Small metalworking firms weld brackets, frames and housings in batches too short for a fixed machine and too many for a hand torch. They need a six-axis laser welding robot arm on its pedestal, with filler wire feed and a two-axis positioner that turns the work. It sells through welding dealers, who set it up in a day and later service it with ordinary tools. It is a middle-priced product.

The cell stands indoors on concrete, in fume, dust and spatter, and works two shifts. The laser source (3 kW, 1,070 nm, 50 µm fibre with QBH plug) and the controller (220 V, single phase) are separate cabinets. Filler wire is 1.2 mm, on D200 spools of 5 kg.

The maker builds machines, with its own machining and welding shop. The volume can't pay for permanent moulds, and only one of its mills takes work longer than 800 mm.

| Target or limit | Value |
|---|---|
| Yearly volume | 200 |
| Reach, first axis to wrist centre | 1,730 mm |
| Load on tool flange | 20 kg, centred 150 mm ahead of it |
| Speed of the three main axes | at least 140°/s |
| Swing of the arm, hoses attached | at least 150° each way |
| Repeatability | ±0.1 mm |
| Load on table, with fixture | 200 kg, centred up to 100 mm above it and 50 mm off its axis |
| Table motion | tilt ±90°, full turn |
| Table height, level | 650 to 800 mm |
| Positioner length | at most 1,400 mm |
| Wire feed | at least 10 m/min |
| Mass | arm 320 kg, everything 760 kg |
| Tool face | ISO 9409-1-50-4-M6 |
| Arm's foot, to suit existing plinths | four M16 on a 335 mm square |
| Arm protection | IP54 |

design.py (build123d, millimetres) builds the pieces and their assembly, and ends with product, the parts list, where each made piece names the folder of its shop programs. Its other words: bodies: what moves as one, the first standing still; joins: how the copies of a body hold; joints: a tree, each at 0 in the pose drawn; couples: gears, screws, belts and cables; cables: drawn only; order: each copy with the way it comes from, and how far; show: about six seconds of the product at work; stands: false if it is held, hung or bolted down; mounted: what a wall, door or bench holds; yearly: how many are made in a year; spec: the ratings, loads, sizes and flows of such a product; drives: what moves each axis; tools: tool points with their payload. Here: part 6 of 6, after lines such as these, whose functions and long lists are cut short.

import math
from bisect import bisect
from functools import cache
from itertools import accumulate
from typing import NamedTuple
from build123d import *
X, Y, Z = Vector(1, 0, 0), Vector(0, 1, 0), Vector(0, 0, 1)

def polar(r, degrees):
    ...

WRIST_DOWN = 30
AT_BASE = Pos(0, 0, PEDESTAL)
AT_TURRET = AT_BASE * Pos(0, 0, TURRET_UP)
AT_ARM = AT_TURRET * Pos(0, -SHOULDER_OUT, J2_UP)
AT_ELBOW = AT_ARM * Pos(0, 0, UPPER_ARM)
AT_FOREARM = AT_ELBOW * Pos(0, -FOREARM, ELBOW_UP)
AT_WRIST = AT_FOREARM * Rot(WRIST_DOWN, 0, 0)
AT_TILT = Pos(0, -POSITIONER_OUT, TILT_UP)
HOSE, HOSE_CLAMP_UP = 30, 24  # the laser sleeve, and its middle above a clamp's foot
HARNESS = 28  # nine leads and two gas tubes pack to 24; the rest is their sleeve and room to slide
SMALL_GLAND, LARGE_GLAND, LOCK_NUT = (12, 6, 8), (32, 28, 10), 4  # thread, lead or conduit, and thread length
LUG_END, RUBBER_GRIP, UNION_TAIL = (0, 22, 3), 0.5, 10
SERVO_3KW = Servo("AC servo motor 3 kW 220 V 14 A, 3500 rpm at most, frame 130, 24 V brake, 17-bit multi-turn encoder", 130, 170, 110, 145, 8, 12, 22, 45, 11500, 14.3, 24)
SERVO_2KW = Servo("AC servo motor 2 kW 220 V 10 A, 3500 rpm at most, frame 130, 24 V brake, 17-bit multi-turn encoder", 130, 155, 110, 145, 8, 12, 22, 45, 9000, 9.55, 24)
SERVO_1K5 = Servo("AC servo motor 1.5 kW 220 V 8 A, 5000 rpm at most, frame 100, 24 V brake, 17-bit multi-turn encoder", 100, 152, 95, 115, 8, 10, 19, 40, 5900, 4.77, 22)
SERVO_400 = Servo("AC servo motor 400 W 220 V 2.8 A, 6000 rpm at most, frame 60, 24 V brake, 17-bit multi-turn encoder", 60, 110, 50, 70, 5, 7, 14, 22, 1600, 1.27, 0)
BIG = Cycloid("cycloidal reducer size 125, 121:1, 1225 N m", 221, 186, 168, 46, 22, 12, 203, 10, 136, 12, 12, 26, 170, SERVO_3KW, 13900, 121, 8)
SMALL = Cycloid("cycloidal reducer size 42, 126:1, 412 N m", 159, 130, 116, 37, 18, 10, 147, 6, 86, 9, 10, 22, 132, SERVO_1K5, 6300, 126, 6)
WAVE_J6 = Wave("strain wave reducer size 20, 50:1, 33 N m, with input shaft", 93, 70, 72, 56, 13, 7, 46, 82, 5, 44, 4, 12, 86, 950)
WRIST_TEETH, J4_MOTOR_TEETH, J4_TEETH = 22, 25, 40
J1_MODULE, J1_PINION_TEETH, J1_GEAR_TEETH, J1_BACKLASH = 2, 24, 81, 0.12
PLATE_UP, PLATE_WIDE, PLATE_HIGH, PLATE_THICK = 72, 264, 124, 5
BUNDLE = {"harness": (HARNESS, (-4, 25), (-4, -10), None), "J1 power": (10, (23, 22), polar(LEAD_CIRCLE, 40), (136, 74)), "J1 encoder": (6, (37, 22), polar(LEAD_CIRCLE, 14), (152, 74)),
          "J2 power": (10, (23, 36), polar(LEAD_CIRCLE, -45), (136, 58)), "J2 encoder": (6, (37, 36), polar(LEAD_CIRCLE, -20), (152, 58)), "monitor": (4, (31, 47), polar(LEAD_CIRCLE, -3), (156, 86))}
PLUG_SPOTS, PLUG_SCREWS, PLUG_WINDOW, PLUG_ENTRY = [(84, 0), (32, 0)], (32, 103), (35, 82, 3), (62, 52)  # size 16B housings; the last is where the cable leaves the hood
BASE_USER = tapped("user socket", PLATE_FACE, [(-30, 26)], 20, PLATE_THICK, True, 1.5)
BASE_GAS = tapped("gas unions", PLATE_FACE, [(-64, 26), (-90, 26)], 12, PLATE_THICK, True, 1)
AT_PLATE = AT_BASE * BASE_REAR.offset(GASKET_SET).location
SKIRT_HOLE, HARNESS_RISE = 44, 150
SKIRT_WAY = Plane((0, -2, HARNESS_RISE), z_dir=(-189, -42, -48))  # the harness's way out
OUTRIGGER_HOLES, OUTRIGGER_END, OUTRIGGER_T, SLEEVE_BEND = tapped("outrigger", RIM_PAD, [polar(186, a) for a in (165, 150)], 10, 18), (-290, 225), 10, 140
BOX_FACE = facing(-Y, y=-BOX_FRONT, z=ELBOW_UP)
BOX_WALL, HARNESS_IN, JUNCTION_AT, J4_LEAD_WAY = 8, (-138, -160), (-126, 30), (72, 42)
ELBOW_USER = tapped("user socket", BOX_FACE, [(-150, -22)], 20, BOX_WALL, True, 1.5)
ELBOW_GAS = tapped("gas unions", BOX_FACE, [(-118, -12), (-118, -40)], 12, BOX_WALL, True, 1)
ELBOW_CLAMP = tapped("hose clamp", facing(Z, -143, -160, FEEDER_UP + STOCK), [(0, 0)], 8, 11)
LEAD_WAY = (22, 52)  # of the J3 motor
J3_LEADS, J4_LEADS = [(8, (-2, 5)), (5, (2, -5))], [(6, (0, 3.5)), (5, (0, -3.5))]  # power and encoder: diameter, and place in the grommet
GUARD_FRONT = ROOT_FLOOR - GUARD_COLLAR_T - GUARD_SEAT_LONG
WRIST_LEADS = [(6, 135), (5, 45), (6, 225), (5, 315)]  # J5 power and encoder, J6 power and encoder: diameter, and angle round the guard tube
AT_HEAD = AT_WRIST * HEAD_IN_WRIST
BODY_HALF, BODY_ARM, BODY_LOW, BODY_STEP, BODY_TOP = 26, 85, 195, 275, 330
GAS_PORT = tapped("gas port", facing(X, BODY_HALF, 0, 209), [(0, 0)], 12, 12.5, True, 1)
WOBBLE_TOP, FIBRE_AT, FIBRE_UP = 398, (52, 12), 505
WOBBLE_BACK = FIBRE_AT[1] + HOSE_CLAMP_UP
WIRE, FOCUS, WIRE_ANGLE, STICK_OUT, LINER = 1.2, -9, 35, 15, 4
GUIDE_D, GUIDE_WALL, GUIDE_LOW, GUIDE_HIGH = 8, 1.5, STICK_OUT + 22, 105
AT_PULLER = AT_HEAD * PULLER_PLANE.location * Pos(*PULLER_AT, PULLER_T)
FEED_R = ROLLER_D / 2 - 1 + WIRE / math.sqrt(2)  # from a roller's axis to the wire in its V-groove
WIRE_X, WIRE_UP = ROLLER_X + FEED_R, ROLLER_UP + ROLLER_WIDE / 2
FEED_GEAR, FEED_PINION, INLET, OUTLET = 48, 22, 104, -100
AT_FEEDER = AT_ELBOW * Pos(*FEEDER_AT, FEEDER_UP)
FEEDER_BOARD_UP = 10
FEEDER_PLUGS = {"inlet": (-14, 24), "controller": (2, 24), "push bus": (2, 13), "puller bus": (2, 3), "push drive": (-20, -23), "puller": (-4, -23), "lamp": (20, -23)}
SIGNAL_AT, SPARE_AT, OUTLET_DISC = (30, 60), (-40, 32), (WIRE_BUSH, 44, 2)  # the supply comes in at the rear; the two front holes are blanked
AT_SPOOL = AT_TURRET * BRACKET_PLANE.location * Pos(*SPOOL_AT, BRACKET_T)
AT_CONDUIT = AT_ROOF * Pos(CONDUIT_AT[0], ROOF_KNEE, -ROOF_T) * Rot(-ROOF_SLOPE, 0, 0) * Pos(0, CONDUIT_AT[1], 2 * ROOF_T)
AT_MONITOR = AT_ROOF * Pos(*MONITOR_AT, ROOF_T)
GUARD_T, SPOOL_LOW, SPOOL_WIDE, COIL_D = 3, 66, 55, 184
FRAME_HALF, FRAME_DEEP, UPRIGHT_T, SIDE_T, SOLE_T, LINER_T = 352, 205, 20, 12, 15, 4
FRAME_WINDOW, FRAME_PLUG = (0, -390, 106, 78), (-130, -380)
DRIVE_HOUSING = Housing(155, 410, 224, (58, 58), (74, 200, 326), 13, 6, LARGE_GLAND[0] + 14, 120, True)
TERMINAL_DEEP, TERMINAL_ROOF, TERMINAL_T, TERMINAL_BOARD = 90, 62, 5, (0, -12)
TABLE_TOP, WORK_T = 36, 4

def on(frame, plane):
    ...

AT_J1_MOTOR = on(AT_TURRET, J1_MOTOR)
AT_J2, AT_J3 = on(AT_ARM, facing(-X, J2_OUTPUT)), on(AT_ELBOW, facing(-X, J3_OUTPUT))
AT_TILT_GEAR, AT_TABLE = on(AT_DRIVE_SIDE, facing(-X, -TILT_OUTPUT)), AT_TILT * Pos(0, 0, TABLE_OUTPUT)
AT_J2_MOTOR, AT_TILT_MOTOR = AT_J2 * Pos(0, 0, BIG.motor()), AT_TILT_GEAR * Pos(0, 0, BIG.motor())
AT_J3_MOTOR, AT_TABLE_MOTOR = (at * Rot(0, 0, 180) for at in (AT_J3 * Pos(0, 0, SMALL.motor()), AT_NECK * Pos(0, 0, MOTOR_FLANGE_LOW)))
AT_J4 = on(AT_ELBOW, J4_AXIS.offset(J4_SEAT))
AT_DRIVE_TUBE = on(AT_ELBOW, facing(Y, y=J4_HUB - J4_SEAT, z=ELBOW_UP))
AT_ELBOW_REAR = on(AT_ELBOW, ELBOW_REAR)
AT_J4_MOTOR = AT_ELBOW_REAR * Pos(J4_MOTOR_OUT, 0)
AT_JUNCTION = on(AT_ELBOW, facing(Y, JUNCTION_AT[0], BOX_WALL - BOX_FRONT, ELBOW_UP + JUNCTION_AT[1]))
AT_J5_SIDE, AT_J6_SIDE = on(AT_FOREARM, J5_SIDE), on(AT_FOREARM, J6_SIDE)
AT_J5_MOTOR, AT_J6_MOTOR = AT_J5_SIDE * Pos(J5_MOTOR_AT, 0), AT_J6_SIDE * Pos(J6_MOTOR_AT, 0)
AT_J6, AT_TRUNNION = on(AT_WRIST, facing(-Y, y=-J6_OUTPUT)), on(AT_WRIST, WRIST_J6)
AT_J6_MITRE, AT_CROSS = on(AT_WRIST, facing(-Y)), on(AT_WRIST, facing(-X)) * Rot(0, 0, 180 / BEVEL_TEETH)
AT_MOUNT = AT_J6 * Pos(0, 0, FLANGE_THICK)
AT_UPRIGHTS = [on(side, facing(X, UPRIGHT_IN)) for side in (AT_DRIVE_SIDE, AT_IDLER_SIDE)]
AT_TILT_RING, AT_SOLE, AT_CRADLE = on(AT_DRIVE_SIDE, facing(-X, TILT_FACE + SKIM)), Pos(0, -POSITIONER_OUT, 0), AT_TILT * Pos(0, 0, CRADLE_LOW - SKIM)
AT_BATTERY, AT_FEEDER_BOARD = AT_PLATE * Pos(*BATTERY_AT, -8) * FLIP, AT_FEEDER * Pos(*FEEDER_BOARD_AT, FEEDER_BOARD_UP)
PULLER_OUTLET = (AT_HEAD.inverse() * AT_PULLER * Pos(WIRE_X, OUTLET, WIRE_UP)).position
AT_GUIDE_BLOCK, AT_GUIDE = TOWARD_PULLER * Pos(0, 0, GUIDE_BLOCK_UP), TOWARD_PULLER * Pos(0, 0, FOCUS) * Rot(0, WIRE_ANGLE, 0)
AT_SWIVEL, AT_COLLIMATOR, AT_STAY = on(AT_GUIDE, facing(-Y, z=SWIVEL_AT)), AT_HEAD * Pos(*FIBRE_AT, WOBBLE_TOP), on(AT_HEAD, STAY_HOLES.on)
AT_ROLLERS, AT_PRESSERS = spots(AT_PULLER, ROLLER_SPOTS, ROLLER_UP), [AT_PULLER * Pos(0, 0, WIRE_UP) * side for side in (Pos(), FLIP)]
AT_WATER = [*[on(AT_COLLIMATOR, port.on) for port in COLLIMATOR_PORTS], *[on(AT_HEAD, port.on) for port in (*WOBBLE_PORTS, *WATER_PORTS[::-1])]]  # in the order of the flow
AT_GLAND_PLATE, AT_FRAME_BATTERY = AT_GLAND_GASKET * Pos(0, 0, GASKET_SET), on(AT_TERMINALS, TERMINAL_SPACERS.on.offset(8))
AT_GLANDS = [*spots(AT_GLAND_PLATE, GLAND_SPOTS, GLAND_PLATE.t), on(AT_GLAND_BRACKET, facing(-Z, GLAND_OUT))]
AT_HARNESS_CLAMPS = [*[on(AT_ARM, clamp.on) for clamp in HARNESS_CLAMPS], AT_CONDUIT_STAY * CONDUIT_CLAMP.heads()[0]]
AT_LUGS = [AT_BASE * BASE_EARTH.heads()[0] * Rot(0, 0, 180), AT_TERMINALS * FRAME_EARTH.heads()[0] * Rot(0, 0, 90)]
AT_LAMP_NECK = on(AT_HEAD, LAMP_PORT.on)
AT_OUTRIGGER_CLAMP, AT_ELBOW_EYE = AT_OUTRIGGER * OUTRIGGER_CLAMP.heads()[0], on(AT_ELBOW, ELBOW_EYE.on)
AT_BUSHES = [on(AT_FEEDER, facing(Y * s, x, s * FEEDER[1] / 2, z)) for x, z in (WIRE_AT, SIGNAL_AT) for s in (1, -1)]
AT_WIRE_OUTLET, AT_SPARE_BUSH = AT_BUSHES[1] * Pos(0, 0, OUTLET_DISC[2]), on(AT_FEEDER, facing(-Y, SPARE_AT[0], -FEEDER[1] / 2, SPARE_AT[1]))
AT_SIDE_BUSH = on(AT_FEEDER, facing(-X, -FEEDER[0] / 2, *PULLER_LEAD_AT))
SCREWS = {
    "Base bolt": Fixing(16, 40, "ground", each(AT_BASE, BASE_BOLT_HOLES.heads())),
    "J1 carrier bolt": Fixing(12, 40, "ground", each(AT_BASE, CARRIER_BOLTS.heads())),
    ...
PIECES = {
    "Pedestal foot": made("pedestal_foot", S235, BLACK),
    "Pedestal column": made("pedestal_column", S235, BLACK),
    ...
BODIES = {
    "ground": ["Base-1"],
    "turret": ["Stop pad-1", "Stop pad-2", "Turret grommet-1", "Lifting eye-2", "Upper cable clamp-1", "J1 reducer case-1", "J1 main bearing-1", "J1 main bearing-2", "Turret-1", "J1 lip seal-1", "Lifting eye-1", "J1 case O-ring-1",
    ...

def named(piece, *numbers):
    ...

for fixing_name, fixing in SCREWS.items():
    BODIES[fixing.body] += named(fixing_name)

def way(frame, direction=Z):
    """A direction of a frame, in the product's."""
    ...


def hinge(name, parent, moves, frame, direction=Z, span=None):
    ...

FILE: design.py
JOINTS = [
    hinge("J1", "ground", "turret", AT_TURRET, Z, [-165, 165]),
    hinge("J2", "turret", "upper arm", AT_J2, -Z, [-85, 120]),  # 175 to -30 degrees from the forward horizontal
    hinge("J3", "upper arm", "elbow", AT_J3, Z, [-80, 150]),
    hinge("J4", "elbow", "forearm", AT_J4, Z, [-190, 190]),
    hinge("J5", "forearm", "wrist", AT_FOREARM, X, [-130 - WRIST_DOWN, 130 - WRIST_DOWN]),
    hinge("J6", "wrist", "head", AT_J6, Z, [-360, 360]),
    hinge("tilt", "ground", "cradle", AT_TILT_GEAR, Z, [-90, 90]),
    hinge("table", "cradle", "table", AT_TABLE, Z, [-360, 360]),
    {**hinge("spool", "turret", "spool", AT_SPOOL * Pos(0, 0, SPOOL_LOW + SPOOL_WIDE / 2)), "holds_by": ["Spool brake-1", "Spool-1"]},
    hinge("feed", "head", "feed roller", AT_ROLLERS[0], -Z), hinge("second roller", "head", "second roller", AT_ROLLERS[1], -Z), hinge("feed pinion", "head", "feed pinion", AT_PULLER, -Z),
    hinge("j1 input", "turret", "j1 input", AT_TURRET), hinge("j1 rotor", "turret", "j1 rotor", AT_J1_MOTOR, -Z),
    hinge("j2 rotor", "turret", "j2 rotor", AT_J2_MOTOR, -Z), hinge("j3 rotor", "elbow", "j3 rotor", AT_J3_MOTOR),
    hinge("j4 input", "elbow", "j4 input", AT_J4), hinge("j4 rotor", "elbow", "j4 rotor", AT_J4_MOTOR, -Z),
    hinge("j5 input", "forearm", "j5 input", AT_J5_SIDE), hinge("j5 rotor", "forearm", "j5 rotor", AT_J5_MOTOR),
    hinge("j6 input", "wrist", "j6 input", AT_J6 * Pos(0, 0, -WAVE_J6.length)), hinge("j6 shaft", "wrist", "j6 shaft", AT_TRUNNION), hinge("j6 rotor", "forearm", "j6 rotor", AT_J6_MOTOR),
    hinge("tilt rotor", "ground", "tilt rotor", AT_TILT_MOTOR), hinge("table rotor", "cradle", "table rotor", AT_TABLE_MOTOR)]

J1_STAGE, J4_STAGE, J5_RATIO, J6_RATIO = 36.75, 50, 80, 50
J1_RATIO, J4_RATIO = J1_STAGE * J1_GEAR_TEETH / J1_PINION_TEETH, J4_STAGE * J4_TEETH / J4_MOTOR_TEETH


def couple(follows, drive, follower, driver, **more):
    return {"follows": follows, "drive": drive, "between": [follower, driver], **more}


COUPLES = [
    couple("j1 input", "J1", "J1 reducer input-1", "J1 reducer case-1", ratio=-J1_STAGE, unit=True),
    couple("j1 rotor", "j1 input", "J1 pinion-1", "J1 centre gear-1", ratio=-J1_GEAR_TEETH / J1_PINION_TEETH),
    couple("j2 rotor", "J2", "Large input gear-1", "Large reducer output-1", ratio=BIG.ratio, unit=True),
    couple("j3 rotor", "J3", "Small input gear-1", "Small reducer output-1", ratio=-SMALL.ratio, unit=True),
    couple("j4 input", "J4", "J4 wave generator-1", "J4 flexspline-1", ratio=-J4_STAGE, unit=True),
    couple("j4 rotor", "j4 input", "J4 motor pulley-1", "J4 pulley-1", belt="J4 belt-1"),
    couple("j5 input", "J5", "J5 wave generator-1", "J5 flexspline-1", ratio=-J5_RATIO, unit=True),
    couple("j5 rotor", "j5 input", "Wrist pulley-1", "Wrist pulley-2", belt="J5 belt-1"),
    couple("j6 input", "J6", "J6 wave generator-1", "J6 flexspline-1", ratio=-J6_RATIO, unit=True),
    couple("j6 shaft", "j6 input", "Mitre gear-1", "Input mitre gear-1", ratio=-1),
    couple("j6 rotor", "j6 shaft", "Wrist pulley-3", "Wrist pulley-4", belt="J6 belt-1"),
    couple("feed pinion", "feed", "Puller pinion-1", "Puller shaft-1", ratio=-FEED_GEAR / FEED_PINION, unit=True),
    couple("second roller", "feed pinion", "Puller shaft-2", "Puller pinion-1", ratio=-FEED_PINION / FEED_GEAR, unit=True),
    couple("tilt rotor", "tilt", "Large input gear-2", "Large reducer output-2", ratio=BIG.ratio, unit=True),
    couple("table rotor", "table", "Table input gear-1", "Small reducer output-2", ratio=SMALL.ratio, unit=True)]


def drive(joint, motor, n, servo, ratio, efficiency, limit, peak, speed, **more):
    """Rated torque is the lesser of what the motor gives through its gearing and what the reducer bears."""
    return {"joint": joint, "by": [f"{motor} stator-{n}", f"{motor} rotor-{n}"], "rated": round(min(servo.torque * ratio * efficiency, limit)), "peak": peak, "speed": speed, "brake": True, **more}


DRIVES = [drive("J1", "Servo 2 kW", 1, SERVO_2KW, J1_RATIO, 0.8, 980, 2450, 160), drive("J2", "Servo 3 kW", 1, SERVO_3KW, BIG.ratio, 0.8, 1225, 3062, 160),
          drive("J3", "Servo 1500 W", 1, SERVO_1K5, SMALL.ratio, 0.8, 412, 1029, 169), drive("J4", "Servo 400 W", 1, SERVO_400, J4_RATIO, 0.7, 99, 200, 301),
          drive("J5", "Servo 400 W", 2, SERVO_400, J5_RATIO, 0.7, 82, 178, 342), drive("J6", "Servo 400 W", 3, SERVO_400, J6_RATIO, 0.65, 33, 73, 708, **{"with": "J5"}),
          drive("tilt", "Servo 2 kW", 2, SERVO_2KW, BIG.ratio, 0.8, 1225, 2700, 70), drive("table", "Servo 2 kW", 3, SERVO_2KW, SMALL.ratio, 0.8, 412, 1029, 70),
          {"joint": "feed", "by": ["Puller-1", "Puller pinion-1"], "rated": 2, "peak": 4, "speed": 600}]  # pulls 100 N, at up to 12 m of wire a minute


# ---------------------------------------------------------------- joins

def joined(how, first, *others):
    return [[first, other, how] for other in others]


JOINS = [
    # MIG fillet welds
    *joined("weld", "Pedestal column-1", "Pedestal foot-1", "Pedestal top-1", *named("Pedestal gusset", *range(1, 9))),
    *joined("weld", "Pedestal foot-1", *named("Pedestal gusset", 1, 2, 3, 4)), *joined("weld", "Pedestal top-1", *named("Pedestal gusset", 5, 6, 7, 8)),
    *joined("weld", "Positioner sole-1", "Drive upright-1", "Idler upright-1", *named("Positioner side", 1, 2)),
    *[j for side in named("Positioner side", 1, 2) for j in joined("weld", side, "Drive upright-1", "Idler upright-1", "Positioner liner-1")],
    *joined("weld", "Drive upright-1", "Positioner sill-1", "Lifting tab-1"), *joined("weld", "Idler upright-1", "Positioner sill-2", "Lifting tab-2", "Zero block-1"),
    *joined("weld", "Terminal hood-1", "Drive upright-1", "Positioner sole-1"),  # its ends are caulked to the sides
    *joined("weld", "Drive cheek-1", "Cradle ledge-1", *named("Ledge gusset", 1, 2)), *joined("weld", "Idler cheek-1", "Cradle ledge-2", *named("Ledge gusset", 3, 4)),
    *joined("weld", "Cradle ledge-1", *named("Ledge gusset", 1, 2)), *joined("weld", "Cradle ledge-2", *named("Ledge gusset", 3, 4)), *joined("weld", "Spool bracket-1", "Spool roof-1"),
    # TIG seams
    *[j for end in ("Drive", "Idler") for j in joined("weld", f"{end} cover wrap-1", f"{end} cover flange-1", f"{end} cover end-1")],
    *joined("press", "Base-1", "J1 cable tube-1", "J1 main seal-1"), *joined("press", "Pedestal top-1", *named("Base dowel", 1, 2)), *joined("press", "Tool flange-1", "Tool dowel-1"), *joined("press", "Turret-1", "J1 lip seal-1", "J1 cable bush-2"),
    *joined("press", "J1 cable tube-1", "J1 cable bush-1"), *joined("press", "Forearm-1", "J4 guard tube-1"),
    *[j for k, host in enumerate(("Drive upright-1", "Cradle ledge-1", "Cradle ledge-2", "Cradle plate-1")) for j in joined("press", host, *named("Frame dowel", 2 * k + 1, 2 * k + 2))],
    *joined("press", "Feeder tray-1", *named("Blanking plug", 1, 2), *named("Clinch nut", 1, 2, 3, 4), *named("Board standoff", 1, 2, 3, 4)),
    *joined("press", "Mount plate-1", *named("Head dowel", 1, 2, 3)), *joined("press", "Head body-1", *named("Head dowel", 4, 5, 6, 7)),
    *joined("press", "Belt cover-1", "J3 lead grommet-1"), *joined("press", "Elbow housing-1", "J4 lead grommet-1", "Harness grommet-1", "J4 motor seal-1"),
    *joined("press", "J4 guard tube-1", *named("J4 cable bush", 1, 2)), *joined("press", "Turret-1", "Turret grommet-1"), *joined("press", "Idler cover end-1", "Cover grommet-1"),
    *joined("press", "J4 drive tube-1", "Drive tube bearing inner ring-1"), *joined("press", "J4 bearing plate-1", "Drive tube bearing outer ring-1"),
    *joined("press", "Wrist trunnion-1", "Trunnion bearing inner ring-1", "Cross shaft seal-1", *named("Cross shaft bearing outer ring", 1, 2)),
    *joined("press", "J6 cross shaft-1", *named("Cross shaft bearing inner ring", 1, 2)),
    *joined("press", "Idler shaft-1", "Idler bearing inner ring-1"),
    # Retaining compound, which also takes up the trunnion bearing's misalignment, and silicone for the pane
    *joined("glue", "Forearm-1", "Trunnion bearing outer ring-1"), *joined("glue", "Head body-1", "Bore plug-1"), *joined("glue", "Feeder cover-1", "Feeder pane-1")]


# ---------------------------------------------------------------- order of assembly

def put(names, direction=None, travel=120, **how):
    names = [n if n[0] == "@" or n.rpartition("-")[2].isdigit() else n + "-1" for n in ([names] if isinstance(names, str) else names)]
    return [{"put": names, **({"from": direction, "travel": travel} if direction else {}), **how}]


def fasten(*kinds, travel=0):
    """Screws go in along their own axes, a step for each side."""
    steps = []
    for kind in kinds:
        sides = {}
        for name, place in zip(named(kind), SCREWS[kind].places):
            sides.setdefault(tuple(round(c, 5) + 0.0 for c in way(place)), []).append(name)
        steps += [step for side, names in sides.items() for step in put(names, side, travel or SCREWS[kind].length + 12)]
    return steps


def group(name, *steps):
    return [{"group": name, "steps": [step for part in steps for step in part]}]


def fitted(name, direction, travel, *steps, **how):
    """What is built aside, and then goes in as one."""
    return group(name, *steps) + put("@" + name, direction, travel, **how)


def servo(size, n):
    return [f"Servo {size} {part}-{n}" for part in ("stator", "brake", "encoder", "rotor")]


def cycloid(size, n, gear=None):
    return [f"{size} reducer case-{n}", f"{size} reducer output-{n}", gear or f"{size} input gear-{n}", *named(f"{size} main bearing", 2 * n - 1, 2 * n)]


def wave(joint):
    return [f"{joint} {part}" for part in ("reducer case", "crossed roller", "flexspline", "wave generator")]


def bearing(name, n=1):
    return [f"{name} bearing inner ring-{n}", f"{name} bearing outer ring-{n}"]


def belt_motor(joint, n, plate, wheel, out):
    motor = fitted(f"{joint} motor", out, 160, put(servo("400 W", n)), put(plate, out, 40), fasten(f"{joint} motor screw"), put(wheel, out, 30), fasten(f"{joint} motor set screw"))
    endless = [{"put": [f"{joint} belt-1"], "in_place": "wound"}]  # slipped over both pulleys, and then tensioned by sliding the motor
    return motor + endless + fasten(f"{joint} tension screw")


def cheek(name, n, inward):
    return put(name) + put(f"Cradle ledge-{n}", inward) + put(named("Ledge gusset", 2 * n - 1, 2 * n), inward) + put(named("Frame dowel", 2 * n + 1, 2 * n + 2), Z, 30)


def slotted_cover(end, out):
    return fitted(f"{end} cover", out, 450, put(f"{end} cover wrap"), put(f"{end} cover end", out, 450), put(f"{end} cover flange", -out))


AHEAD, BEAM_UP, HEAD_REAR = way(AT_J6), way(AT_HEAD), way(AT_HEAD, Y)
ORDER = [step for part in (
    put("Pedestal foot"), put("Pedestal column", Z), put(named("Pedestal gusset", 1, 2, 3, 4), Z, 520), put(named("Pedestal gusset", 5, 6, 7, 8), Z, 150), put("Pedestal top", Z), put(named("Base dowel", 1, 2), Z, 30),
    put(named("Floor anchor", 1, 2, 3, 4), Z, 150),
    fitted("base and turret", Z, 100,
           put("Turret"), put(named("Lifting eye", 1, 2), Z), put("J1 cable bush-2", Z, 30), put("J1 lip seal", -Z), put("J1 case O-ring", -Z),
           fitted("J1 reducer", -Z, 120, put(["J1 reducer case", "J1 reducer carrier", "J1 reducer input", *named("J1 main bearing", 1, 2)]), put("J1 centre gear", Z), fasten("Centre gear screw")),
           fasten("J1 case bolt", "J1 stop pin"),
           fitted("base", -Z, 240, put("Base"), put("J1 cable tube", -Z, 240), put("J1 cable bush-1", -Z), put("J1 carrier O-ring", Z, 170), put("J1 outer O-ring", Z, 170), put("J1 main seal", Z, 170), put("J1 buffer", Z, 40)),
           fasten("J1 carrier bolt"), put("Lower cable clamp", -Z), fasten("Lower clamp screw"), put("Earth lug-1", -Z), fasten("Base earth screw")),
    fasten("Base bolt", "J1 grease plug", "J1 outlet plug"), put("Upper cable clamp", Z), fasten("Upper clamp screw"),
    put("Plate gasket", Y),
    fitted("connector plate", Y, 80, put("Connector plate"), put(named("Heavy connector", 1, 2), Y), fasten("Base connector screw"), put(["User socket-1", *named("Gas union", 1, 2)], Y),
           put(named("Board spacer", 1, 2, 3, 4), -Y), put("Battery board", -Y), fasten("Battery board screw")), fasten("Connector plate screw"),
    put("Large pilot O-ring-1", Z), fitted("J1 motor", Z, 420, put(servo("2 kW", 1)), put("J1 pinion", -Z), fasten("Pinion set screw")), fasten("J1 motor screw"),
    fitted("outrigger", Z, 60, put("Sleeve outrigger"), put("Hose clamp-1", -Z, 30)), fasten("Outrigger screw"), put("Turret grommet", SKIRT_WAY.z_dir, 40),
    put("Large motor adapter-1", -X), put("Large adapter O-ring-1", -X), put(cycloid("Large", 1), -X), fasten("J2 case bolt"),
    put("Large pilot O-ring-2", X), put(servo("3 kW", 1), X, 340), fasten("J2 motor screw", "J2 inlet plug"), fasten("J2 gear screw", travel=90), put(named("Stop pad", 1, 2), -X),
    fitted("upper arm", -X, 120, put("Upper arm"), put(["Large output O-ring", "Small output O-ring"], X), put(named("Hose clamp", 2, 3), -X),
           *[put(f"Harness clamp-{n}", way(AT_HARNESS_CLAMPS[n - 1])) for n in (1, 2)]), fasten("J2 output bolt"),
    fitted("elbow", X, 150, put("Elbow housing"), put("Small motor adapter-1", -X), put("Small adapter O-ring-1", -X), put(cycloid("Small", 1), -X), fasten("J3 case bolt"), put("Stop pad-3", -X), put("Hose clamp-4", Z), put("Lifting eye-4", way(AT_ELBOW_EYE), 40),
           put("Lifting plate", X, 40), fasten("Lifting plate screw"),
           put("Small pilot O-ring", X), put(servo("1500 W", 1), X, 200), fasten("J3 motor screw", "J3 inlet plug"), fasten("J3 gear screw", travel=90),
           put("Harness grommet", -Z, 30), put("J4 lead grommet", Y, 30), put("Junction", Y), fasten("Junction screw"), put(["User socket-2", *named("Gas union", 3, 4)], -Y)),
    fasten("J3 output bolt", "Arm grease plug"),
    fitted("forearm", -Y, 260,
           put("Forearm"), fitted("guard tube", Y, 120, put("J4 guard tube"), put("J4 cable bush-1", -Y, 20), put("J4 cable bush-2", Y, 20)), put(wave("J4"), Y, 240), fasten("J4 output screw"),
           put("Wrist housing", -Y, 150), put(wave("J5"), X), fasten("J5 case screw"), put("J5 washer ring", -X), fasten("J5 output screw", travel=120),
           fitted("J6 reducer", AHEAD, 100, put(wave("J6")), put("Mitre spacer", -AHEAD), put("Mitre key-2", way(AT_J6_MITRE, -Y), 20), put("Input mitre gear", -AHEAD), fasten("J6 input set screw")),
           fasten("J6 case screw", "Wrist grease plug"),
           put("Tool flange", AHEAD), fasten("Tool flange screw"), put("Tool dowel", AHEAD),
           fitted("trunnion", -X, 100, put("Wrist trunnion"), put(bearing("Trunnion"), X), put("Cross shaft seal", X),
                  fitted("cross shaft", X, 120, put("J6 cross shaft"), put(bearing("Cross shaft", 1), -X)),  # pressed on the shaft by its inner ring, then into the trunnion by its outer ring
                  put(bearing("Cross shaft", 2), -X),  # pressed by both rings at once, with shaft and trunnion standing on a stepped anvil
                  put("Mitre key-1", way(AT_CROSS, -Y), 20), put("Mitre gear-1", X), fasten("Cross shaft set screw"),
                  put("Shaft spacer", -X), put("Pulley key", way(AT_CROSS, -Y), 20), put("Wrist pulley-4", -X), fasten("J6 pulley set screw"),
                  lead=180, at=AT_WRIST.position), fasten("Trunnion screw"),  # the spiral teeth enter with a twist
           put("Wrist pulley-2", X), fasten("J5 pulley set screw"), belt_motor("J6", 3, "Wrist motor plate-2", "Wrist pulley-3", -X), belt_motor("J5", 2, "Wrist motor plate-1", "Wrist pulley-1", X),
           put("Side gasket-1", X), put("Side gasket-2", -X), put("Side cover-1", X), put("Side cover-2", -X), fasten("Side cover screw")),
    fasten("J4 case bolt", travel=170), put("J4 drive tube", Y, 180), fasten("Drive tube screw", travel=170),
    put(bearing("Drive tube"), Y, 60), put("J4 bearing plate", Y, 60), fasten("Bearing plate screw"), put("Drive tube key", way(AT_DRIVE_TUBE, -Y), 20), put("J4 pulley", Y), fasten("J4 pulley set screw"),
    put("J4 motor seal", Y, 20), belt_motor("J4", 1, "J4 motor plate", "J4 motor pulley", Y), put(named("Guard spacer", 1, 2, 3), Y), put("J4 belt guard", Y), fasten("Belt guard screw"),
    put("Belt gasket", Y), put("Belt cover", Y), fasten("Belt cover screw"), put("J3 lead grommet", Y, 20),
    fitted("feeder tray", Z, 60, put("Feeder tray"), put(named("Clinch nut", 1, 2), -X, 10), put(named("Clinch nut", 3, 4), X, 10), put(named("Board standoff", 1, 2, 3, 4), -Z, 20),
           put("Feeder board", Z, 180), fasten("Feeder board screw"), put("Feeder gland-1", Y), put("Small lock nut-3", -Y, 10), put(named("Blanking plug", 1, 2), -Y), put("Feeder gland-2", -X), put("Small lock nut-4", X, 10)),
    put("Wire drive", Z, 180), fasten("Feeder screw"), put("Conduit union-1", Y), put("Small lock nut-1", -Y, 10), put("Outlet disc", -Y), put("Conduit union-2", -Y), put("Small lock nut-2", Y, 10),
    fitted("feeder cover", Z, 180, put("Feeder cover"), put("Feeder pane", -X, 30)), fasten("Feeder cover screw"),
    fitted("spool bracket", X, 80, put("Spool bracket"), put("Spool roof", Z), put("Conduit union-3", way(AT_CONDUIT)), put("Small lock nut-5", way(AT_CONDUIT, -Z), 20), put(["Monitor", "Monitor screen"], Z), fasten("Monitor screw"),
           put("Spool guard", X, 160), put("Spool hub", X, 160), fasten("Spool hub screw")), fasten("Spool bracket bolt"), put(["Spool", "Wire coil"], X), put("Spool brake", X), put("Spool knob", X),
    put("Collision mount", AHEAD), fasten("Collision mount screw"),
    fitted("mount plate", AHEAD, 60, put("Mount plate"), put("Head dowel-1", -AHEAD, 20), put(named("Head dowel", 2, 3), -X, 20)), fasten("Mount plate screw"),
    fitted("head", -X, 160,
           put("Head body"), put(named("Head dowel", 4, 5), -X, 20), put(named("Head dowel", 6, 7), HEAD_REAR, 20), put("Bore plug", X, 20), put("Focus lens", -BEAM_UP), fasten("Lens set screw"),
           put(["Dichroic mirror", "Dichroic glass"], HEAD_REAR), put("Fold mirror", HEAD_REAR), fasten("Mirror screw"), put(["Window drawer", "Protective window"], -HEAD_REAR), fasten("Drawer screw"),
           put("Camera", BEAM_UP), fasten("Camera screw"), put(["Wobble unit", "Wobble screen", "Collimator"], BEAM_UP), fasten("Wobble unit screw"), put("Nozzle tube", -BEAM_UP), fasten("Collar screw"), put("Nozzle", -BEAM_UP),
           *[put(f"Head union-{n}", way(at)) for n, at in enumerate(AT_WATER, 1)], put("Head gas union", X), put(["Lamp neck", "Lamp"], -X),
           fitted("sleeve stay", HEAD_REAR, 60, put("Sleeve stay"), put("Sleeve clamp", -HEAD_REAR)), fasten("Sleeve stay screw"),
           put("Guide block", -BEAM_UP, 80), fasten("Guide block screw"), put("Guide swivel", way(AT_SWIVEL), 40), fasten("Swivel screw"),
           fitted("wire guide", way(AT_GUIDE), 90, put("Wire guide"), put("Wire tip", way(AT_GUIDE, -Z)), put("Liner collet", way(AT_GUIDE))), fasten("Guide set screw"),
           put("Head side plate-2", -X, 20), fasten("Side plate screw")),
    put("Head side plate-1", X), fasten("Head screw"), put("Puller bracket", X), fasten("Bracket screw"),
    put(["Puller", "Puller pinion", *[f"{part}-{n}" for part in ("Puller shaft", "Pressure arm", "Pressure roller") for n in (1, 2)]], -HEAD_REAR), fasten("Puller screw"),
    put(named("Puller roller", 1, 2), -HEAD_REAR), fasten("Roller screw", "Second roller screw"), put(named("Puller knob", 1, 2), X),
    put("Positioner sole", -Y), put(["Drive upright", "Idler upright"], Z), put("Terminal hood", X), put("Positioner liner", Z, 600), put(named("Positioner sill", 1, 2), Z, 420), put("Zero block", Z, 420),
    put("Positioner side-1", Y), put("Positioner side-2", -Y),
    put(named("Lifting tab", 1, 2), Z), put("Lifting eye-3", Z), fasten("Jack screw"), put(named("Floor anchor", 5, 6, 7, 8), Z, 150),
    put("Heavy connector-3", -X), fasten("Frame connector screw"), put("Earth lug-2", -X), fasten("Frame earth screw"),
    put(named("Board spacer", 5, 6, 7, 8), -X), put("Battery board-2", -X), fasten("Frame battery screw"), put("Gland gasket", -X),
    fitted("gland plate", -X, 60, put("Gland plate"), put(named("Conduit gland", 1, 2), -X), put(named("Large lock nut", 1, 2), X)), fasten("Gland plate screw"),
    fitted("gland bracket", -X, 60, put("Gland bracket"), put("Conduit gland-3", -Z, 20), put("Large lock nut-3", Z, 20)), fasten("Gland bracket screw"),
    put(named("Frame dowel", 1, 2), X, 30), put("Tilt ring", X), fasten("Tilt ring bolt"), put(cycloid("Large", 2), -X),
    fitted("tilt adapter", -X, 100, put("Large motor adapter-2"), put("Large adapter O-ring-2", X)), fasten("Tilt case bolt"),
    put("Large pilot O-ring-3", -X), put(servo("2 kW", 2), -X), fasten("Tilt motor screw", "Tilt inlet plug"), fasten("Tilt gear screw", travel=90),
    fitted("drive cheek", X, 60, cheek("Drive cheek", 1, X), put("Large output O-ring-2", -X)), fasten("Tilt output bolt", "Tilt grease plug"), put("Tilt pointer", Z), fasten("Pointer screw"),
    put("Idler housing", -X), put(bearing("Idler"), X),
    fitted("idler cheek", -X, 120, cheek("Idler cheek", 2, -X), put("Idler shaft", X), fasten("Idler shaft bolt")), put("End washer", X), fasten("Idler end screw"),
    fitted("cradle", Z, 260, put("Cradle plate"), put(named("Frame dowel", 7, 8), Z, 30), put("Table ring", Z), fasten("Table ring bolt"), put(cycloid("Small", 2, "Table input gear"), -Z),
           fitted("table neck", -Z, 100, put("Table neck"), put("Small adapter O-ring-2", Z)), fasten("Table case bolt"),
           fitted("motor flange", -Z, 60, put("Table motor flange"), put("Neck O-ring", Z)), fasten("Neck screw"), put("Large pilot O-ring-4", -Z), put(servo("2 kW", 3), -Z), fasten("Table motor screw"), fasten("Table gear screw", travel=130),
           fasten("Table inlet plug"), put("Conduit stay", -Y), fasten("Conduit stay screw"), put("Harness clamp-3", -Y)),
    fasten("Cradle bolt", travel=100), put(named("Idler washer", *range(1, 7)), X, 30), fasten("Idler housing bolt"),
    fitted("table", Z, 120, put("Table"), put("Small output O-ring-2", -Z)), fasten("Table output bolt", "Table grease plug", travel=100), put("Work plate", Z), fasten("Work plate screw"),
    slotted_cover("Drive", -X), slotted_cover("Idler", X), fasten("Slotted cover screw"), put("Cover grommet", -Z, 20)) for step in part]


# ---------------------------------------------------------------- cables and hoses

def leg(body, frame, *corners):
    return [(body, (frame * Pos(corner)).position) for corner in corners]


def lead(d, finish, *legs, bend=0, fixed_bend=0):
    """A cable along the corners of its legs, each rounded as widely as its neighbours allow, up to the radius `bend`, or `fixed_bend` where it stands still."""
    bodies, corners = zip(*(entry for part in legs for entry in part))
    runs = [b - a for a, b in zip(corners, corners[1:])]
    halves = [0, *(math.tan(math.radians(a.get_angle(b) / 2)) for a, b in zip(runs, runs[1:])), 0]
    radii = [min((body == "ground") * fixed_bend or bend or 12 * d, 0.98 * run.length / (a + b + 1e-6)) for body, run, a, b in zip(bodies, runs, halves, halves[1:])]
    backs = [0, *(half * min(a, b) for half, a, b in zip(halves[1:], radii, radii[1:])), 0]
    through = []
    for k, run in enumerate(runs):
        along = run.normalized()
        start, end = [bodies[k], corners[k] + along * backs[k], along], [bodies[k + 1], corners[k + 1] - along * backs[k + 1], along]
        if halves[k] > 0.6:  # the middle of a wide bend
            before = runs[k - 1].normalized()
            through.append([bodies[k], corners[k] + (along - before).normalized() * backs[k] * (math.hypot(1, halves[k]) - 1) / halves[k], (along + before).normalized()])
        through += [start, end] if (end[1] - start[1]).length > 0.1 * run.length else [end if k == len(runs) - 1 else start]
    return {"d": d, "finish": finish, "through": through}


def plug(body, frame, servo, k, out):
    """The straight into a motor's power (0) or encoder (1) plug."""
    end = servo.plugs()[k]
    return leg(body, frame, end + (Y if servo.plug else X) * out, end)


SHEATH, RED_TUBE, BLUE_TUBE, GREEN_YELLOW = "black rubber", "#d8402a plastic", "#3d9be0 plastic", "#7fae2a plastic"
FLOOR, (HARNESS_X, HARNESS_UP) = Pos(), BUNDLE["harness"][1]
INSERTS = [(AT_PLATE * Pos(*at, PLATE_THICK - 14)).position - AT_BASE.position for at in PLUG_SPOTS]


def up_the_tube(name, insert, at_plug, rise):
    """From a base connector through the lower clamp, and up the J1 cable tube to `rise` in the turret."""
    start, (_, (u, low), (x, y), _) = INSERTS[insert] + Vector(at_plug[0], 0, at_plug[1]), BUNDLE[name]
    straight = [(u, 95, low)] * (u != x)
    return leg("ground", AT_BASE, start, start - Y * 28, (u, 165, low), *straight, (x, y, low)) + leg("turret", AT_TURRET, (x, y, rise))


def round_the_bowl(name, insert, at_plug, rise, side):
    """On from the tube in a loop, and through the turret's clamp from that side in y."""
    x, z = BUNDLE[name][3]
    return up_the_tube(name, insert, at_plug, rise) + leg("turret", AT_TURRET, (x - 52, 0.9 * side, rise), (x, side, z), (x, -math.copysign(60, side), z))


def junction(x, z, out):
    """Rearward from the junction in the elbow's cable box."""
    return leg("elbow", AT_JUNCTION, (x, -z, 50), (x, -z, 50 + out))


def to_the_wrist(k, out):
    """Over the belt guard, loose through the guard tube, and twice round the forearm's room: the coil takes J4's twist, and lets the motor be plugged outside its window."""
    angle = WRIST_LEADS[k][1]
    u, w = polar(6, angle)
    coil = [(x, GUARD_FRONT - 43 - 9 * n, z) for n in range(17) for x, z in [polar(min(16 + 8 * n, 32), angle + 45 * n)]]
    return junction(24 - 12 * k, 8, out) + leg("elbow", AT_JUNCTION, (u - JUNCTION_AT[0], JUNCTION_AT[1] - w, 50 + out)) + leg("forearm", AT_FOREARM, (u, GUARD_FRONT - 15, w), *coil)


def through_grommet(at, place, *heights):
    return leg("elbow", AT_ELBOW_REAR * Pos(*at), *[(*place, z) for z in heights])


def into_j4_motor(k):
    """Its plugs face the housing."""
    x, y, z = SERVO_400.plugs()[k]
    return leg("elbow", AT_J4_MOTOR, (-x - 23, y + 8, z), (-x, y, z))


def to_the_feeder_board(x, y, out):
    return leg("elbow", AT_FEEDER_BOARD, (x, y, out), (x, y, 1.6))


def from_the_insert(u, v, deep):
    """Out of the positioner's connector, into the terminal room."""
    return leg("ground", AT_UPRIGHTS[0] * Pos(*FRAME_PLUG), (u, v, UPRIGHT_T - 14), (u, v, -deep))


def tilt_conduit(start, end, u=0):
    """From its gland in the frame to the one in the bracket under the motor."""
    return leg("ground", AT_GLANDS[0], (u, 0, start), (u, 0, DRIVE_HOUSING.way_out)) + leg("ground", AT_GLANDS[2], (0, -u, 50), (0, -u, end))


def table_conduit(start, end, u=0):
    """From its gland in the frame, in a loop that lets the cradle tilt, to its clamp."""
    return leg("ground", AT_GLANDS[1], (u, 0, start), (u, 0, 145)) + leg("ground", AT_SOLE, (-450, -270, 40 + u), (-250, -300, 95 + u)) + leg("cradle", AT_TILT, (u - 75, -200, -240)) + leg("cradle", AT_HARNESS_CLAMPS[2], (u, -70, HOSE_CLAMP_UP), (u, end, HOSE_CLAMP_UP))


def through_clamp(body, frame, *along):
    return leg(body, frame, *[(0, v, HOSE_CLAMP_UP) for v in along])


def into_union(frame, out=50):
    return leg("head", frame, (0, 0, out), (0, 0, 10))


def wire_line(*along):
    return leg("head", AT_PULLER, *[(WIRE_X, v, WIRE_UP) for v in along])


LINER_CORNER = math.hypot(PULLER_OUTLET.X, PULLER_OUTLET.Y) / math.sin(math.radians(WIRE_ANGLE))
SLEEVE_DROP = SLEEVE_BEND + 12  # behind the outrigger's clamp
BREAK_OUT = leg("head", AT_HEAD, (42, 12, 610))  # where the hoses and leads leave the sleeve
OVER_THE_WRIST = leg("forearm", AT_FOREARM, (-115, 380, 30), (-130, 170, -10), (-290, 0, 30)) + leg("head", AT_HEAD, (-255, 65, 600), (-130, 5, 715), (*FIBRE_AT, 715))

# Supply rails. The controller and the laser cabinet stand apart, and are left out.
#   310 V DC bus in the controller, from 220 V single phase at 32 A: one servo drive for each motor, with safe torque off. Rated and peak currents:
#     J1 10 / 30 A and J2 14 / 42 A by base connector 1 (2.5 mm2); J3 8 / 24 A (1.5 mm2) and J4, J5, J6 2.8 / 8.4 A (0.75 mm2) by base connector 2, the harness and
#     the junction; tilt and table 10 / 30 A by the positioner's connector.
#   24 V 10 A in the controller: eight brake outputs of 0.3 to 0.9 A, a pair of cores in each motor's power lead. The brakes close without current.
#   5 V 2 A from the drives: eight encoders on RS-485, each by its own lead. 3.6 V from two battery boards keeps their counts: the arm's six by the base
#     connectors, and those of tilt and table by the positioner's connector.
#   24 V 5 A by the user sockets, on three contacts and cores a pole, to the feeder board, fused there, for the push drive (2.5 A), the puller (1.25 A) and the switched lamp (0.13 A). The same lead brings the
#     controller's CAN pair and enable line, which the board passes to both drivers: they get speed, direction and retraction as one set-point, and run in step.
# 15 V 1.5 A and 12 V 1 A from the laser cabinet, by the sleeve: the wobble unit and the camera.
# Earth: each connector's PE contact is wired to an earth screw on base or frame, and each motor's power lead has a PE core that earths its link.
# Stop circuit: the stop buttons of controller and pendant and the collision mount's contact lie in a two-channel safety relay, which cuts the drives' torque,
# the brakes' 24 V and the laser's enable.
# Leads that pass a joint are torsion cable for 360 degrees a metre: J1 twists them by 165 degrees in 0.5 to 0.7 m, and J4 by 190 in 0.9 m.
CABLES = [
    # Arm cables from the controller
    *[lead(18, SHEATH, leg("ground", AT_PLATE, *[(u, v, PLATE_THICK + PLUG_ENTRY[1]) for v in (PLUG_ENTRY[0], 300)]), leg("ground", FLOOR, (u, 340, 9), (u + 30, 540, 9), (u - 200, 560 + u, 9), (-400, 500 + u, 9))) for u, _ in PLUG_SPOTS],
    # Protective earth of base and positioner frame
    lead(4, GREEN_YELLOW, leg("ground", AT_BASE, INSERTS[0] + Vector(8, 0, -32), INSERTS[0] + Vector(8, -40, -32)), leg("ground", AT_LUGS[0], Vector(LUG_END) + Y * 30, LUG_END), bend=20),
    lead(4, GREEN_YELLOW, from_the_insert(8, 32, TERMINAL_DEEP - 6), leg("ground", AT_LUGS[1], Vector(LUG_END) + Y * 25, LUG_END), bend=20),
    # J1 and J2: power with brake, and encoder
    lead(10, SHEATH, round_the_bowl("J1 power", 0, (-7, -14), 150, -70), leg("turret", AT_TURRET, (122, 92, 135)), plug("turret", AT_J1_MOTOR, SERVO_2KW, 0, 70), bend=40),
    lead(6, SHEATH, round_the_bowl("J1 encoder", 0, (7, -14), 130, -62), leg("turret", AT_TURRET, (136, 84, 160)), plug("turret", AT_J1_MOTOR, SERVO_2KW, 1, 62), bend=40),
    lead(10, SHEATH, round_the_bowl("J2 power", 0, (-7, 0), 190, 70), leg("turret", AT_TURRET, (70, -150, 90)), plug("turret", AT_J2_MOTOR, SERVO_3KW, 0, 75), bend=40),
    lead(6, SHEATH, round_the_bowl("J2 encoder", 0, (7, 0), 174, 50), leg("turret", AT_TURRET, (96, -140, 100)), plug("turret", AT_J2_MOTOR, SERVO_3KW, 1, 70), bend=40),
    # Harness for J3 to J6, the user lines and the gas: it twists in the J1 tube, has a loop at J2 and at J3, and is held on each side of these joints
    lead(HARNESS, "#3a3a3c plastic", up_the_tube("harness", 1, (0, -24), HARNESS_RISE)[:-1], leg("turret", on(AT_TURRET, SKIRT_WAY), (0, 0, 0), (0, 0, 325)), leg("turret", AT_TURRET, (-322, -195, 245)),
         through_clamp("upper arm", AT_HARNESS_CLAMPS[0], 55, -150), through_clamp("upper arm", AT_HARNESS_CLAMPS[1], -135, 42), leg("elbow", AT_ELBOW, (-310, -70, 6), (-238, -165, 6), (*HARNESS_IN, 52), (*HARNESS_IN, 199)), bend=90, fixed_bend=86),
    *[lead(d, finish, leg("ground", AT_PLATE, (*at, -UNION_TAIL * (finish == BLUE_TUBE)), (*at, -56)), leg("ground", AT_BASE, *[(HARNESS_X, y, HARNESS_UP) for y in (165, 126)])) for d, finish, at in ((7, SHEATH, BASE_USER.spots[0]), *((8, BLUE_TUBE, at) for at in BASE_GAS.spots))],
    *[lead(3, RED_TUBE, leg("ground", AT_BATTERY, (x, -15, 1.6), (x, -15, out)), leg("ground", AT_BASE, INSERTS[k] + Vector(0, -out, up), INSERTS[k] + Z * up), bend=12) for x, k, out, up in ((-22, 0, 34, 18), (-10, 1, 28, 20), (2, 1, 22, 12))],
    # J3 and J4
    lead(8, SHEATH, junction(-4, -9, 59), leg("elbow", AT_ELBOW_REAR, (-60, 50, 33)), through_grommet(LEAD_WAY, J3_LEADS[0][1], 23, 88), plug("elbow", AT_J3_MOTOR, SERVO_1K5, 0, 42), bend=26),
    lead(5, SHEATH, junction(-16, -9, 68), leg("elbow", AT_ELBOW_REAR, (-60, 44, 38)), through_grommet(LEAD_WAY, J3_LEADS[1][1], 33, 82), plug("elbow", AT_J3_MOTOR, SERVO_1K5, 1, 55), bend=16),
    lead(6, SHEATH, junction(24, -9, 62), leg("elbow", AT_ELBOW_REAR, (-30, 38, 32)), through_grommet(J4_LEAD_WAY, J4_LEADS[0][1], 31, -40), into_j4_motor(0), bend=20),
    lead(5, SHEATH, junction(12, -9, 66), leg("elbow", AT_ELBOW_REAR, (-30, 28, 38)), through_grommet(J4_LEAD_WAY, J4_LEADS[1][1], 38, -40), into_j4_motor(1), bend=20),

    # J5 and J6
    lead(6, SHEATH, to_the_wrist(0, 70), plug("forearm", AT_J5_MOTOR, SERVO_400, 0, 60), bend=20),
    lead(5, SHEATH, to_the_wrist(1, 76), plug("forearm", AT_J5_MOTOR, SERVO_400, 1, 50), bend=20),
    lead(6, SHEATH, to_the_wrist(2, 70), leg("forearm", AT_FOREARM, (30, 270, -36), (36, 186, -36)), plug("forearm", AT_J6_MOTOR, SERVO_400, 0, 7), bend=20),
    lead(5, SHEATH, to_the_wrist(3, 76), leg("forearm", AT_FOREARM, (37, 270, -34), (42, 186, -35)), plug("forearm", AT_J6_MOTOR, SERVO_400, 1, 7), bend=20),
    # User lines and gas, from the junction to the elbow's socket and unions
    *[lead(d, finish, leg("elbow", AT_JUNCTION, (at[0] - JUNCTION_AT[0] + k * 12, 16, 36)), leg("elbow", on(AT_ELBOW, BOX_FACE), (at[0] + k * 12, at[1], -44), (*at, -5 - UNION_TAIL * (finish == BLUE_TUBE)))) for d, finish, at, k in ((7, SHEATH, *ELBOW_USER.spots, 0), *((8, BLUE_TUBE, at, k) for k, at in enumerate(ELBOW_GAS.spots)))],
    # Feeder board: each lead carries supply and bus, and ends in a power plug and a signal plug. From the controller, to the push drive, and forward to puller and lamp
    lead(6, SHEATH, leg("elbow", on(AT_ELBOW, BOX_FACE), (*ELBOW_USER.spots[0], 6), (*ELBOW_USER.spots[0], 50), (-96, 88, 40), (-92, 92, -215)), leg("elbow", AT_FEEDER, (SIGNAL_AT[0], 160, SIGNAL_AT[1]), (SIGNAL_AT[0], 50, SIGNAL_AT[1])),
         leg("elbow", AT_FEEDER_BOARD, (*FEEDER_PLUGS["inlet"], 1.6)), bend=22),
    lead(3, SHEATH, leg("elbow", AT_BUSHES[2], (0, 0, 0), (0, 0, -20)), leg("elbow", AT_FEEDER_BOARD, (*FEEDER_PLUGS["controller"], 1.6)), bend=10),
    *[lead(d, SHEATH, leg("elbow", AT_FEEDER, (x, 12, up + FEEDER_BOARD_UP)), to_the_feeder_board(*FEEDER_PLUGS[name], up), bend=12) for d, name, x, up in ((4, "push drive", -4, 32), (3, "push bus", 4, 46))],
    *[lead(3, SHEATH, to_the_feeder_board(*FEEDER_PLUGS[name], 36)[::-1], leg("elbow", AT_SIDE_BUSH, (0, 0, -45), (0, 0, 0)), bend=15) for name in ("puller bus", "lamp")],
    lead(6, SHEATH, to_the_feeder_board(*FEEDER_PLUGS["puller"], 32)[::-1], leg("elbow", AT_SIDE_BUSH, (0, 0, -45), (0, 0, 24), (-3, 0, 52)), leg("elbow", AT_ELBOW, (-108, -130, 300), (-108, -250, 296)), OVER_THE_WRIST,
         leg("head", AT_HEAD, (*FIBRE_AT, 590)), leg("head", AT_PULLER, (-20, 130, -125), (0, 0, -125), (0, 0, -80)), bend=140),
    lead(3, SHEATH, leg("head", AT_PULLER, (0, -12, -80), (0, -12, -105)), leg("head", AT_HEAD, (100, 70, 200), (-45, 60, 170), (-36, -19, 170)), leg("head", AT_LAMP_NECK, (0, 6.5, 7))),
    # Filler wire: spool, conduit, push drive, conduit, puller, liner, guide
    lead(WIRE, "steel", leg("turret", AT_CONDUIT, (0, 0, -182), (0, 0, 10))),
    # The conduit is 1,890 long and bows out behind the arm. With bends of R 100 at its unions it needs 1,810 at most, at J2 +120 and J3 -20
    lead(6, RED_TUBE, leg("turret", AT_CONDUIT, (0, 0, 10), (0, 0, 80)), leg("turret", AT_TURRET, (200, 520, 840)), leg("elbow", AT_FEEDER, (-50, 980, -120), (-130, 850, 30)), leg("elbow", AT_BUSHES[0], (0, 0, 130), (0, 0, 10)), bend=450),
    lead(WIRE, "steel", leg("elbow", AT_BUSHES[0], (0, 0, 10)), leg("elbow", AT_WIRE_OUTLET, (0, 0, 10))),
    lead(6, RED_TUBE, leg("elbow", AT_WIRE_OUTLET, (0, 0, 10), (0, 0, 76)), leg("forearm", AT_FOREARM, (-170, 330, 75), (-300, -10, 60)), leg("head", AT_PULLER, (-270, 320, -40)), wire_line(305, INLET - 14), bend=150),
    lead(WIRE, "steel", wire_line(INLET - 14, OUTLET + 12)),
    lead(LINER, "steel", wire_line(OUTLET + 12), leg("head", AT_GUIDE, (0, 0, LINER_CORNER), (0, 0, GUIDE_LOW + 6)), bend=125),
    lead(WIRE, "steel", leg("head", AT_GUIDE, (0, 0, GUIDE_LOW + 6), (0, 0, 1))),
    # Laser sleeve with the fibre, two water hoses, gas and the head's leads; it slides in the arm's four clamps, and is gripped on the head.
    # Its loop on the floor is 2.3 m long, of which it needs 1.9 to follow the outrigger round the pedestal to the far end of J1
    lead(HOSE, SHEATH, leg("ground", FLOOR, (420, 760, 15), (380, 1300, 15), (-520, 1300, 15), (-560, 900, 15), (OUTRIGGER_END[0], 660, 34), (OUTRIGGER_END[0], OUTRIGGER_END[1] + SLEEVE_DROP, 34)),
         leg("turret", AT_OUTRIGGER_CLAMP, (0, -SLEEVE_DROP, HOSE_CLAMP_UP), (0, 120, HOSE_CLAMP_UP)), leg("turret", AT_TURRET, (-320, -105, 170), (-335, -130, 350)), leg("upper arm", AT_ARM, (-286, 22, 170), (-286, 22, 320), (-274, 22, 430), (-274, 22, 600)),
         leg("elbow", AT_ELBOW, (-225, 75, 60)), through_clamp("elbow", on(AT_ELBOW, ELBOW_CLAMP.on), 190, -70), OVER_THE_WRIST, leg("head", AT_HEAD, (*FIBRE_AT, FIBRE_UP)), bend=SLEEVE_BEND),
    *[lead(d, BLUE_TUBE, BREAK_OUT, leg("head", AT_HEAD, *way_round), into_union(at), bend=26) for d, at, way_round in (
        (6, AT_WATER[0], [(110, 12, 560)]), (6, AT_WATER[5], [(22, -40, 520), (14, -50, 400)]), (8, on(AT_HEAD, GAS_PORT.on), [(92, -22, 545), (100, -40, 400), (98, -38, 250)]))],
    *[lead(6, BLUE_TUBE, into_union(AT_WATER[k], a)[::-1], into_union(AT_WATER[k + 1], b), bend=20) for k, a, b in ((1, 50, 40), (3, 40, 50))],
    lead(4, SHEATH, BREAK_OUT, leg("head", AT_HEAD, (0, 0, BODY_TOP + 170), (0, 0, BODY_TOP + 124))),
    lead(5, SHEATH, BREAK_OUT, leg("head", AT_HEAD, (18, 50, 560), (33, 62, 388), (33, WOBBLE_BACK, 388))),
    lead(4, SHEATH, BREAK_OUT, leg("head", AT_HEAD, (50, 70, 590)), leg("head", AT_MOUNT, (0, 90, 29), (0, 40, 29))),
    lead(4, SHEATH, round_the_bowl("monitor", 0, (0, 12), 116, -44), leg("turret", AT_TURRET, (176, 60, 200), (184, 120, 450)), leg("turret", AT_MONITOR, (-66, 50, 40), (0, 50, 40), (0, 6, 40)), bend=30),
    # Positioner: supply, the encoders' battery, and the leads of tilt and table motor in their conduits
    lead(18, SHEATH, leg("ground", AT_UPRIGHTS[0], *[(FRAME_PLUG[0], FRAME_PLUG[1] + PLUG_ENTRY[0] + v, UPRIGHT_T + PLUG_ENTRY[1]) for v in (0, 66)]), leg("ground", AT_SOLE, (-420, 270, 205), (-440, 400, 9), (-470, 900, 9), (-400, 1600, 9))),
    lead(3, RED_TUBE, leg("ground", AT_FRAME_BATTERY, (-22, -15, 1.6), (-22, -15, 24)), from_the_insert(8, -32, 56)[::-1], bend=12),
    lead(LARGE_GLAND[1], SHEATH, tilt_conduit(2, 2), bend=88), lead(LARGE_GLAND[1], SHEATH, table_conduit(2, 16), bend=95),
    *[lead(d, SHEATH, from_the_insert(u, 6, 50 - u), tilt_conduit(u - 75, -64, u), plug("ground", AT_TILT_MOTOR, SERVO_2KW, k, out), bend=88) for k, (d, u, out) in enumerate(((10, -4, 50), (6, 5, 62)))],
    *[lead(d, SHEATH, from_the_insert(u, -20, 44 - u), table_conduit(u - 69, up, u), leg("cradle", AT_TILT, (-22, -165, up - 58)), plug("cradle", AT_TABLE_MOTOR, SERVO_2KW, k, out), bend=95)
      for k, (d, u, up, out) in enumerate(((8, -4, 88, 62), (6, 5, 48, 50)))]]


# ---------------------------------------------------------------- at work

def pose(seconds, *axes, steady=False, **others):
    return {"move": {**{f"J{n}": angle for n, angle in enumerate(axes, 1)}, **others}, "seconds": seconds, **({"steady": True} if steady else {})}


def mouth(union):
    """Just inside a union of the head."""
    return (union * Pos(0, 0, 8)).position


def wire_fed(turn):
    """The spool's turn, and that of the feed rollers which draw so much wire."""
    return {"spool": -turn, "feed": round(turn * COIL_D / 2 / FEED_R)}


SHOW = [pose(1.2, 0.7, 6.4, -34.6, -39.7, -12.6, 25), pose(0.3, -0.5, 10.5, -37.1, -44.2, -19.4, 25), {"light": True, "seconds": 0.1},
        # A straight seam of 320 across the plate
        pose(0.6, 7.5, 10.8, -36.2, -41.9, -16.5, 25, steady=True, **wire_fed(100)), pose(0.6, 15.2, 12.7, -33.5, -39.5, -13.6, 25, steady=True, **wire_fed(200)),
        # A round seam on the tilted table
        pose(0.3, 15, 10, -20, -35, 0, 25), pose(0.5, 10.1, 27.6, -4, -26.3, 23.3, 25, tilt=25), pose(0.3, 9.9, 26.8, -13.2, -27, 14.9, 25), pose(1.5, table=360, steady=True, **wire_fed(440)),
        # Away to the second station, and home
        {"light": False, "seconds": 0.1}, pose(0.3, 10.1, 27.6, -4, -26.3, 23.3, 25), pose(0.9, -55, -10, 0, 30, 20, -30, tilt=0), pose(0.7, 0, 0, 0, 0, 0, 0)]

product = {
    "name": "Laser welding robot with positioner",
    "yearly": 200,
    "pieces": PIECES, "bodies": BODIES, "joins": JOINS, "joints": JOINTS, "couples": COUPLES, "drives": DRIVES, "cables": CABLES, "order": ORDER, "show": SHOW,
    "tools": [{"on": "Tool flange-1", "at": AT_MOUNT.position, "payload_kg": 20}, {"on": "Table-1", "at": (AT_TABLE * Pos(0, 0, TABLE_TOP + WORK_T)).position, "payload_kg": 200}],
    "stands": False, "mounted": ["Pedestal foot-1", "Positioner sole-1", *named("Floor anchor", *range(1, 9))],
    "spec": {"grams": 688000, "mates": [["Tool flange-1", "PCD 50"], ["Base-1", "holes 335"]], "flows": [
        *[{"of": "water", "bar": 4, "in": mouth(AT_WATER[k]), "out": mouth(AT_WATER[k + 1]), "bore": 2.5} for k in (0, 2, 4)],
        {"of": "argon", "bar": 2, "in": mouth(on(AT_HEAD, GAS_PORT.on)), "out": (AT_HEAD * Pos(0, 0, 2)).position, "bore": 2.5}]}}
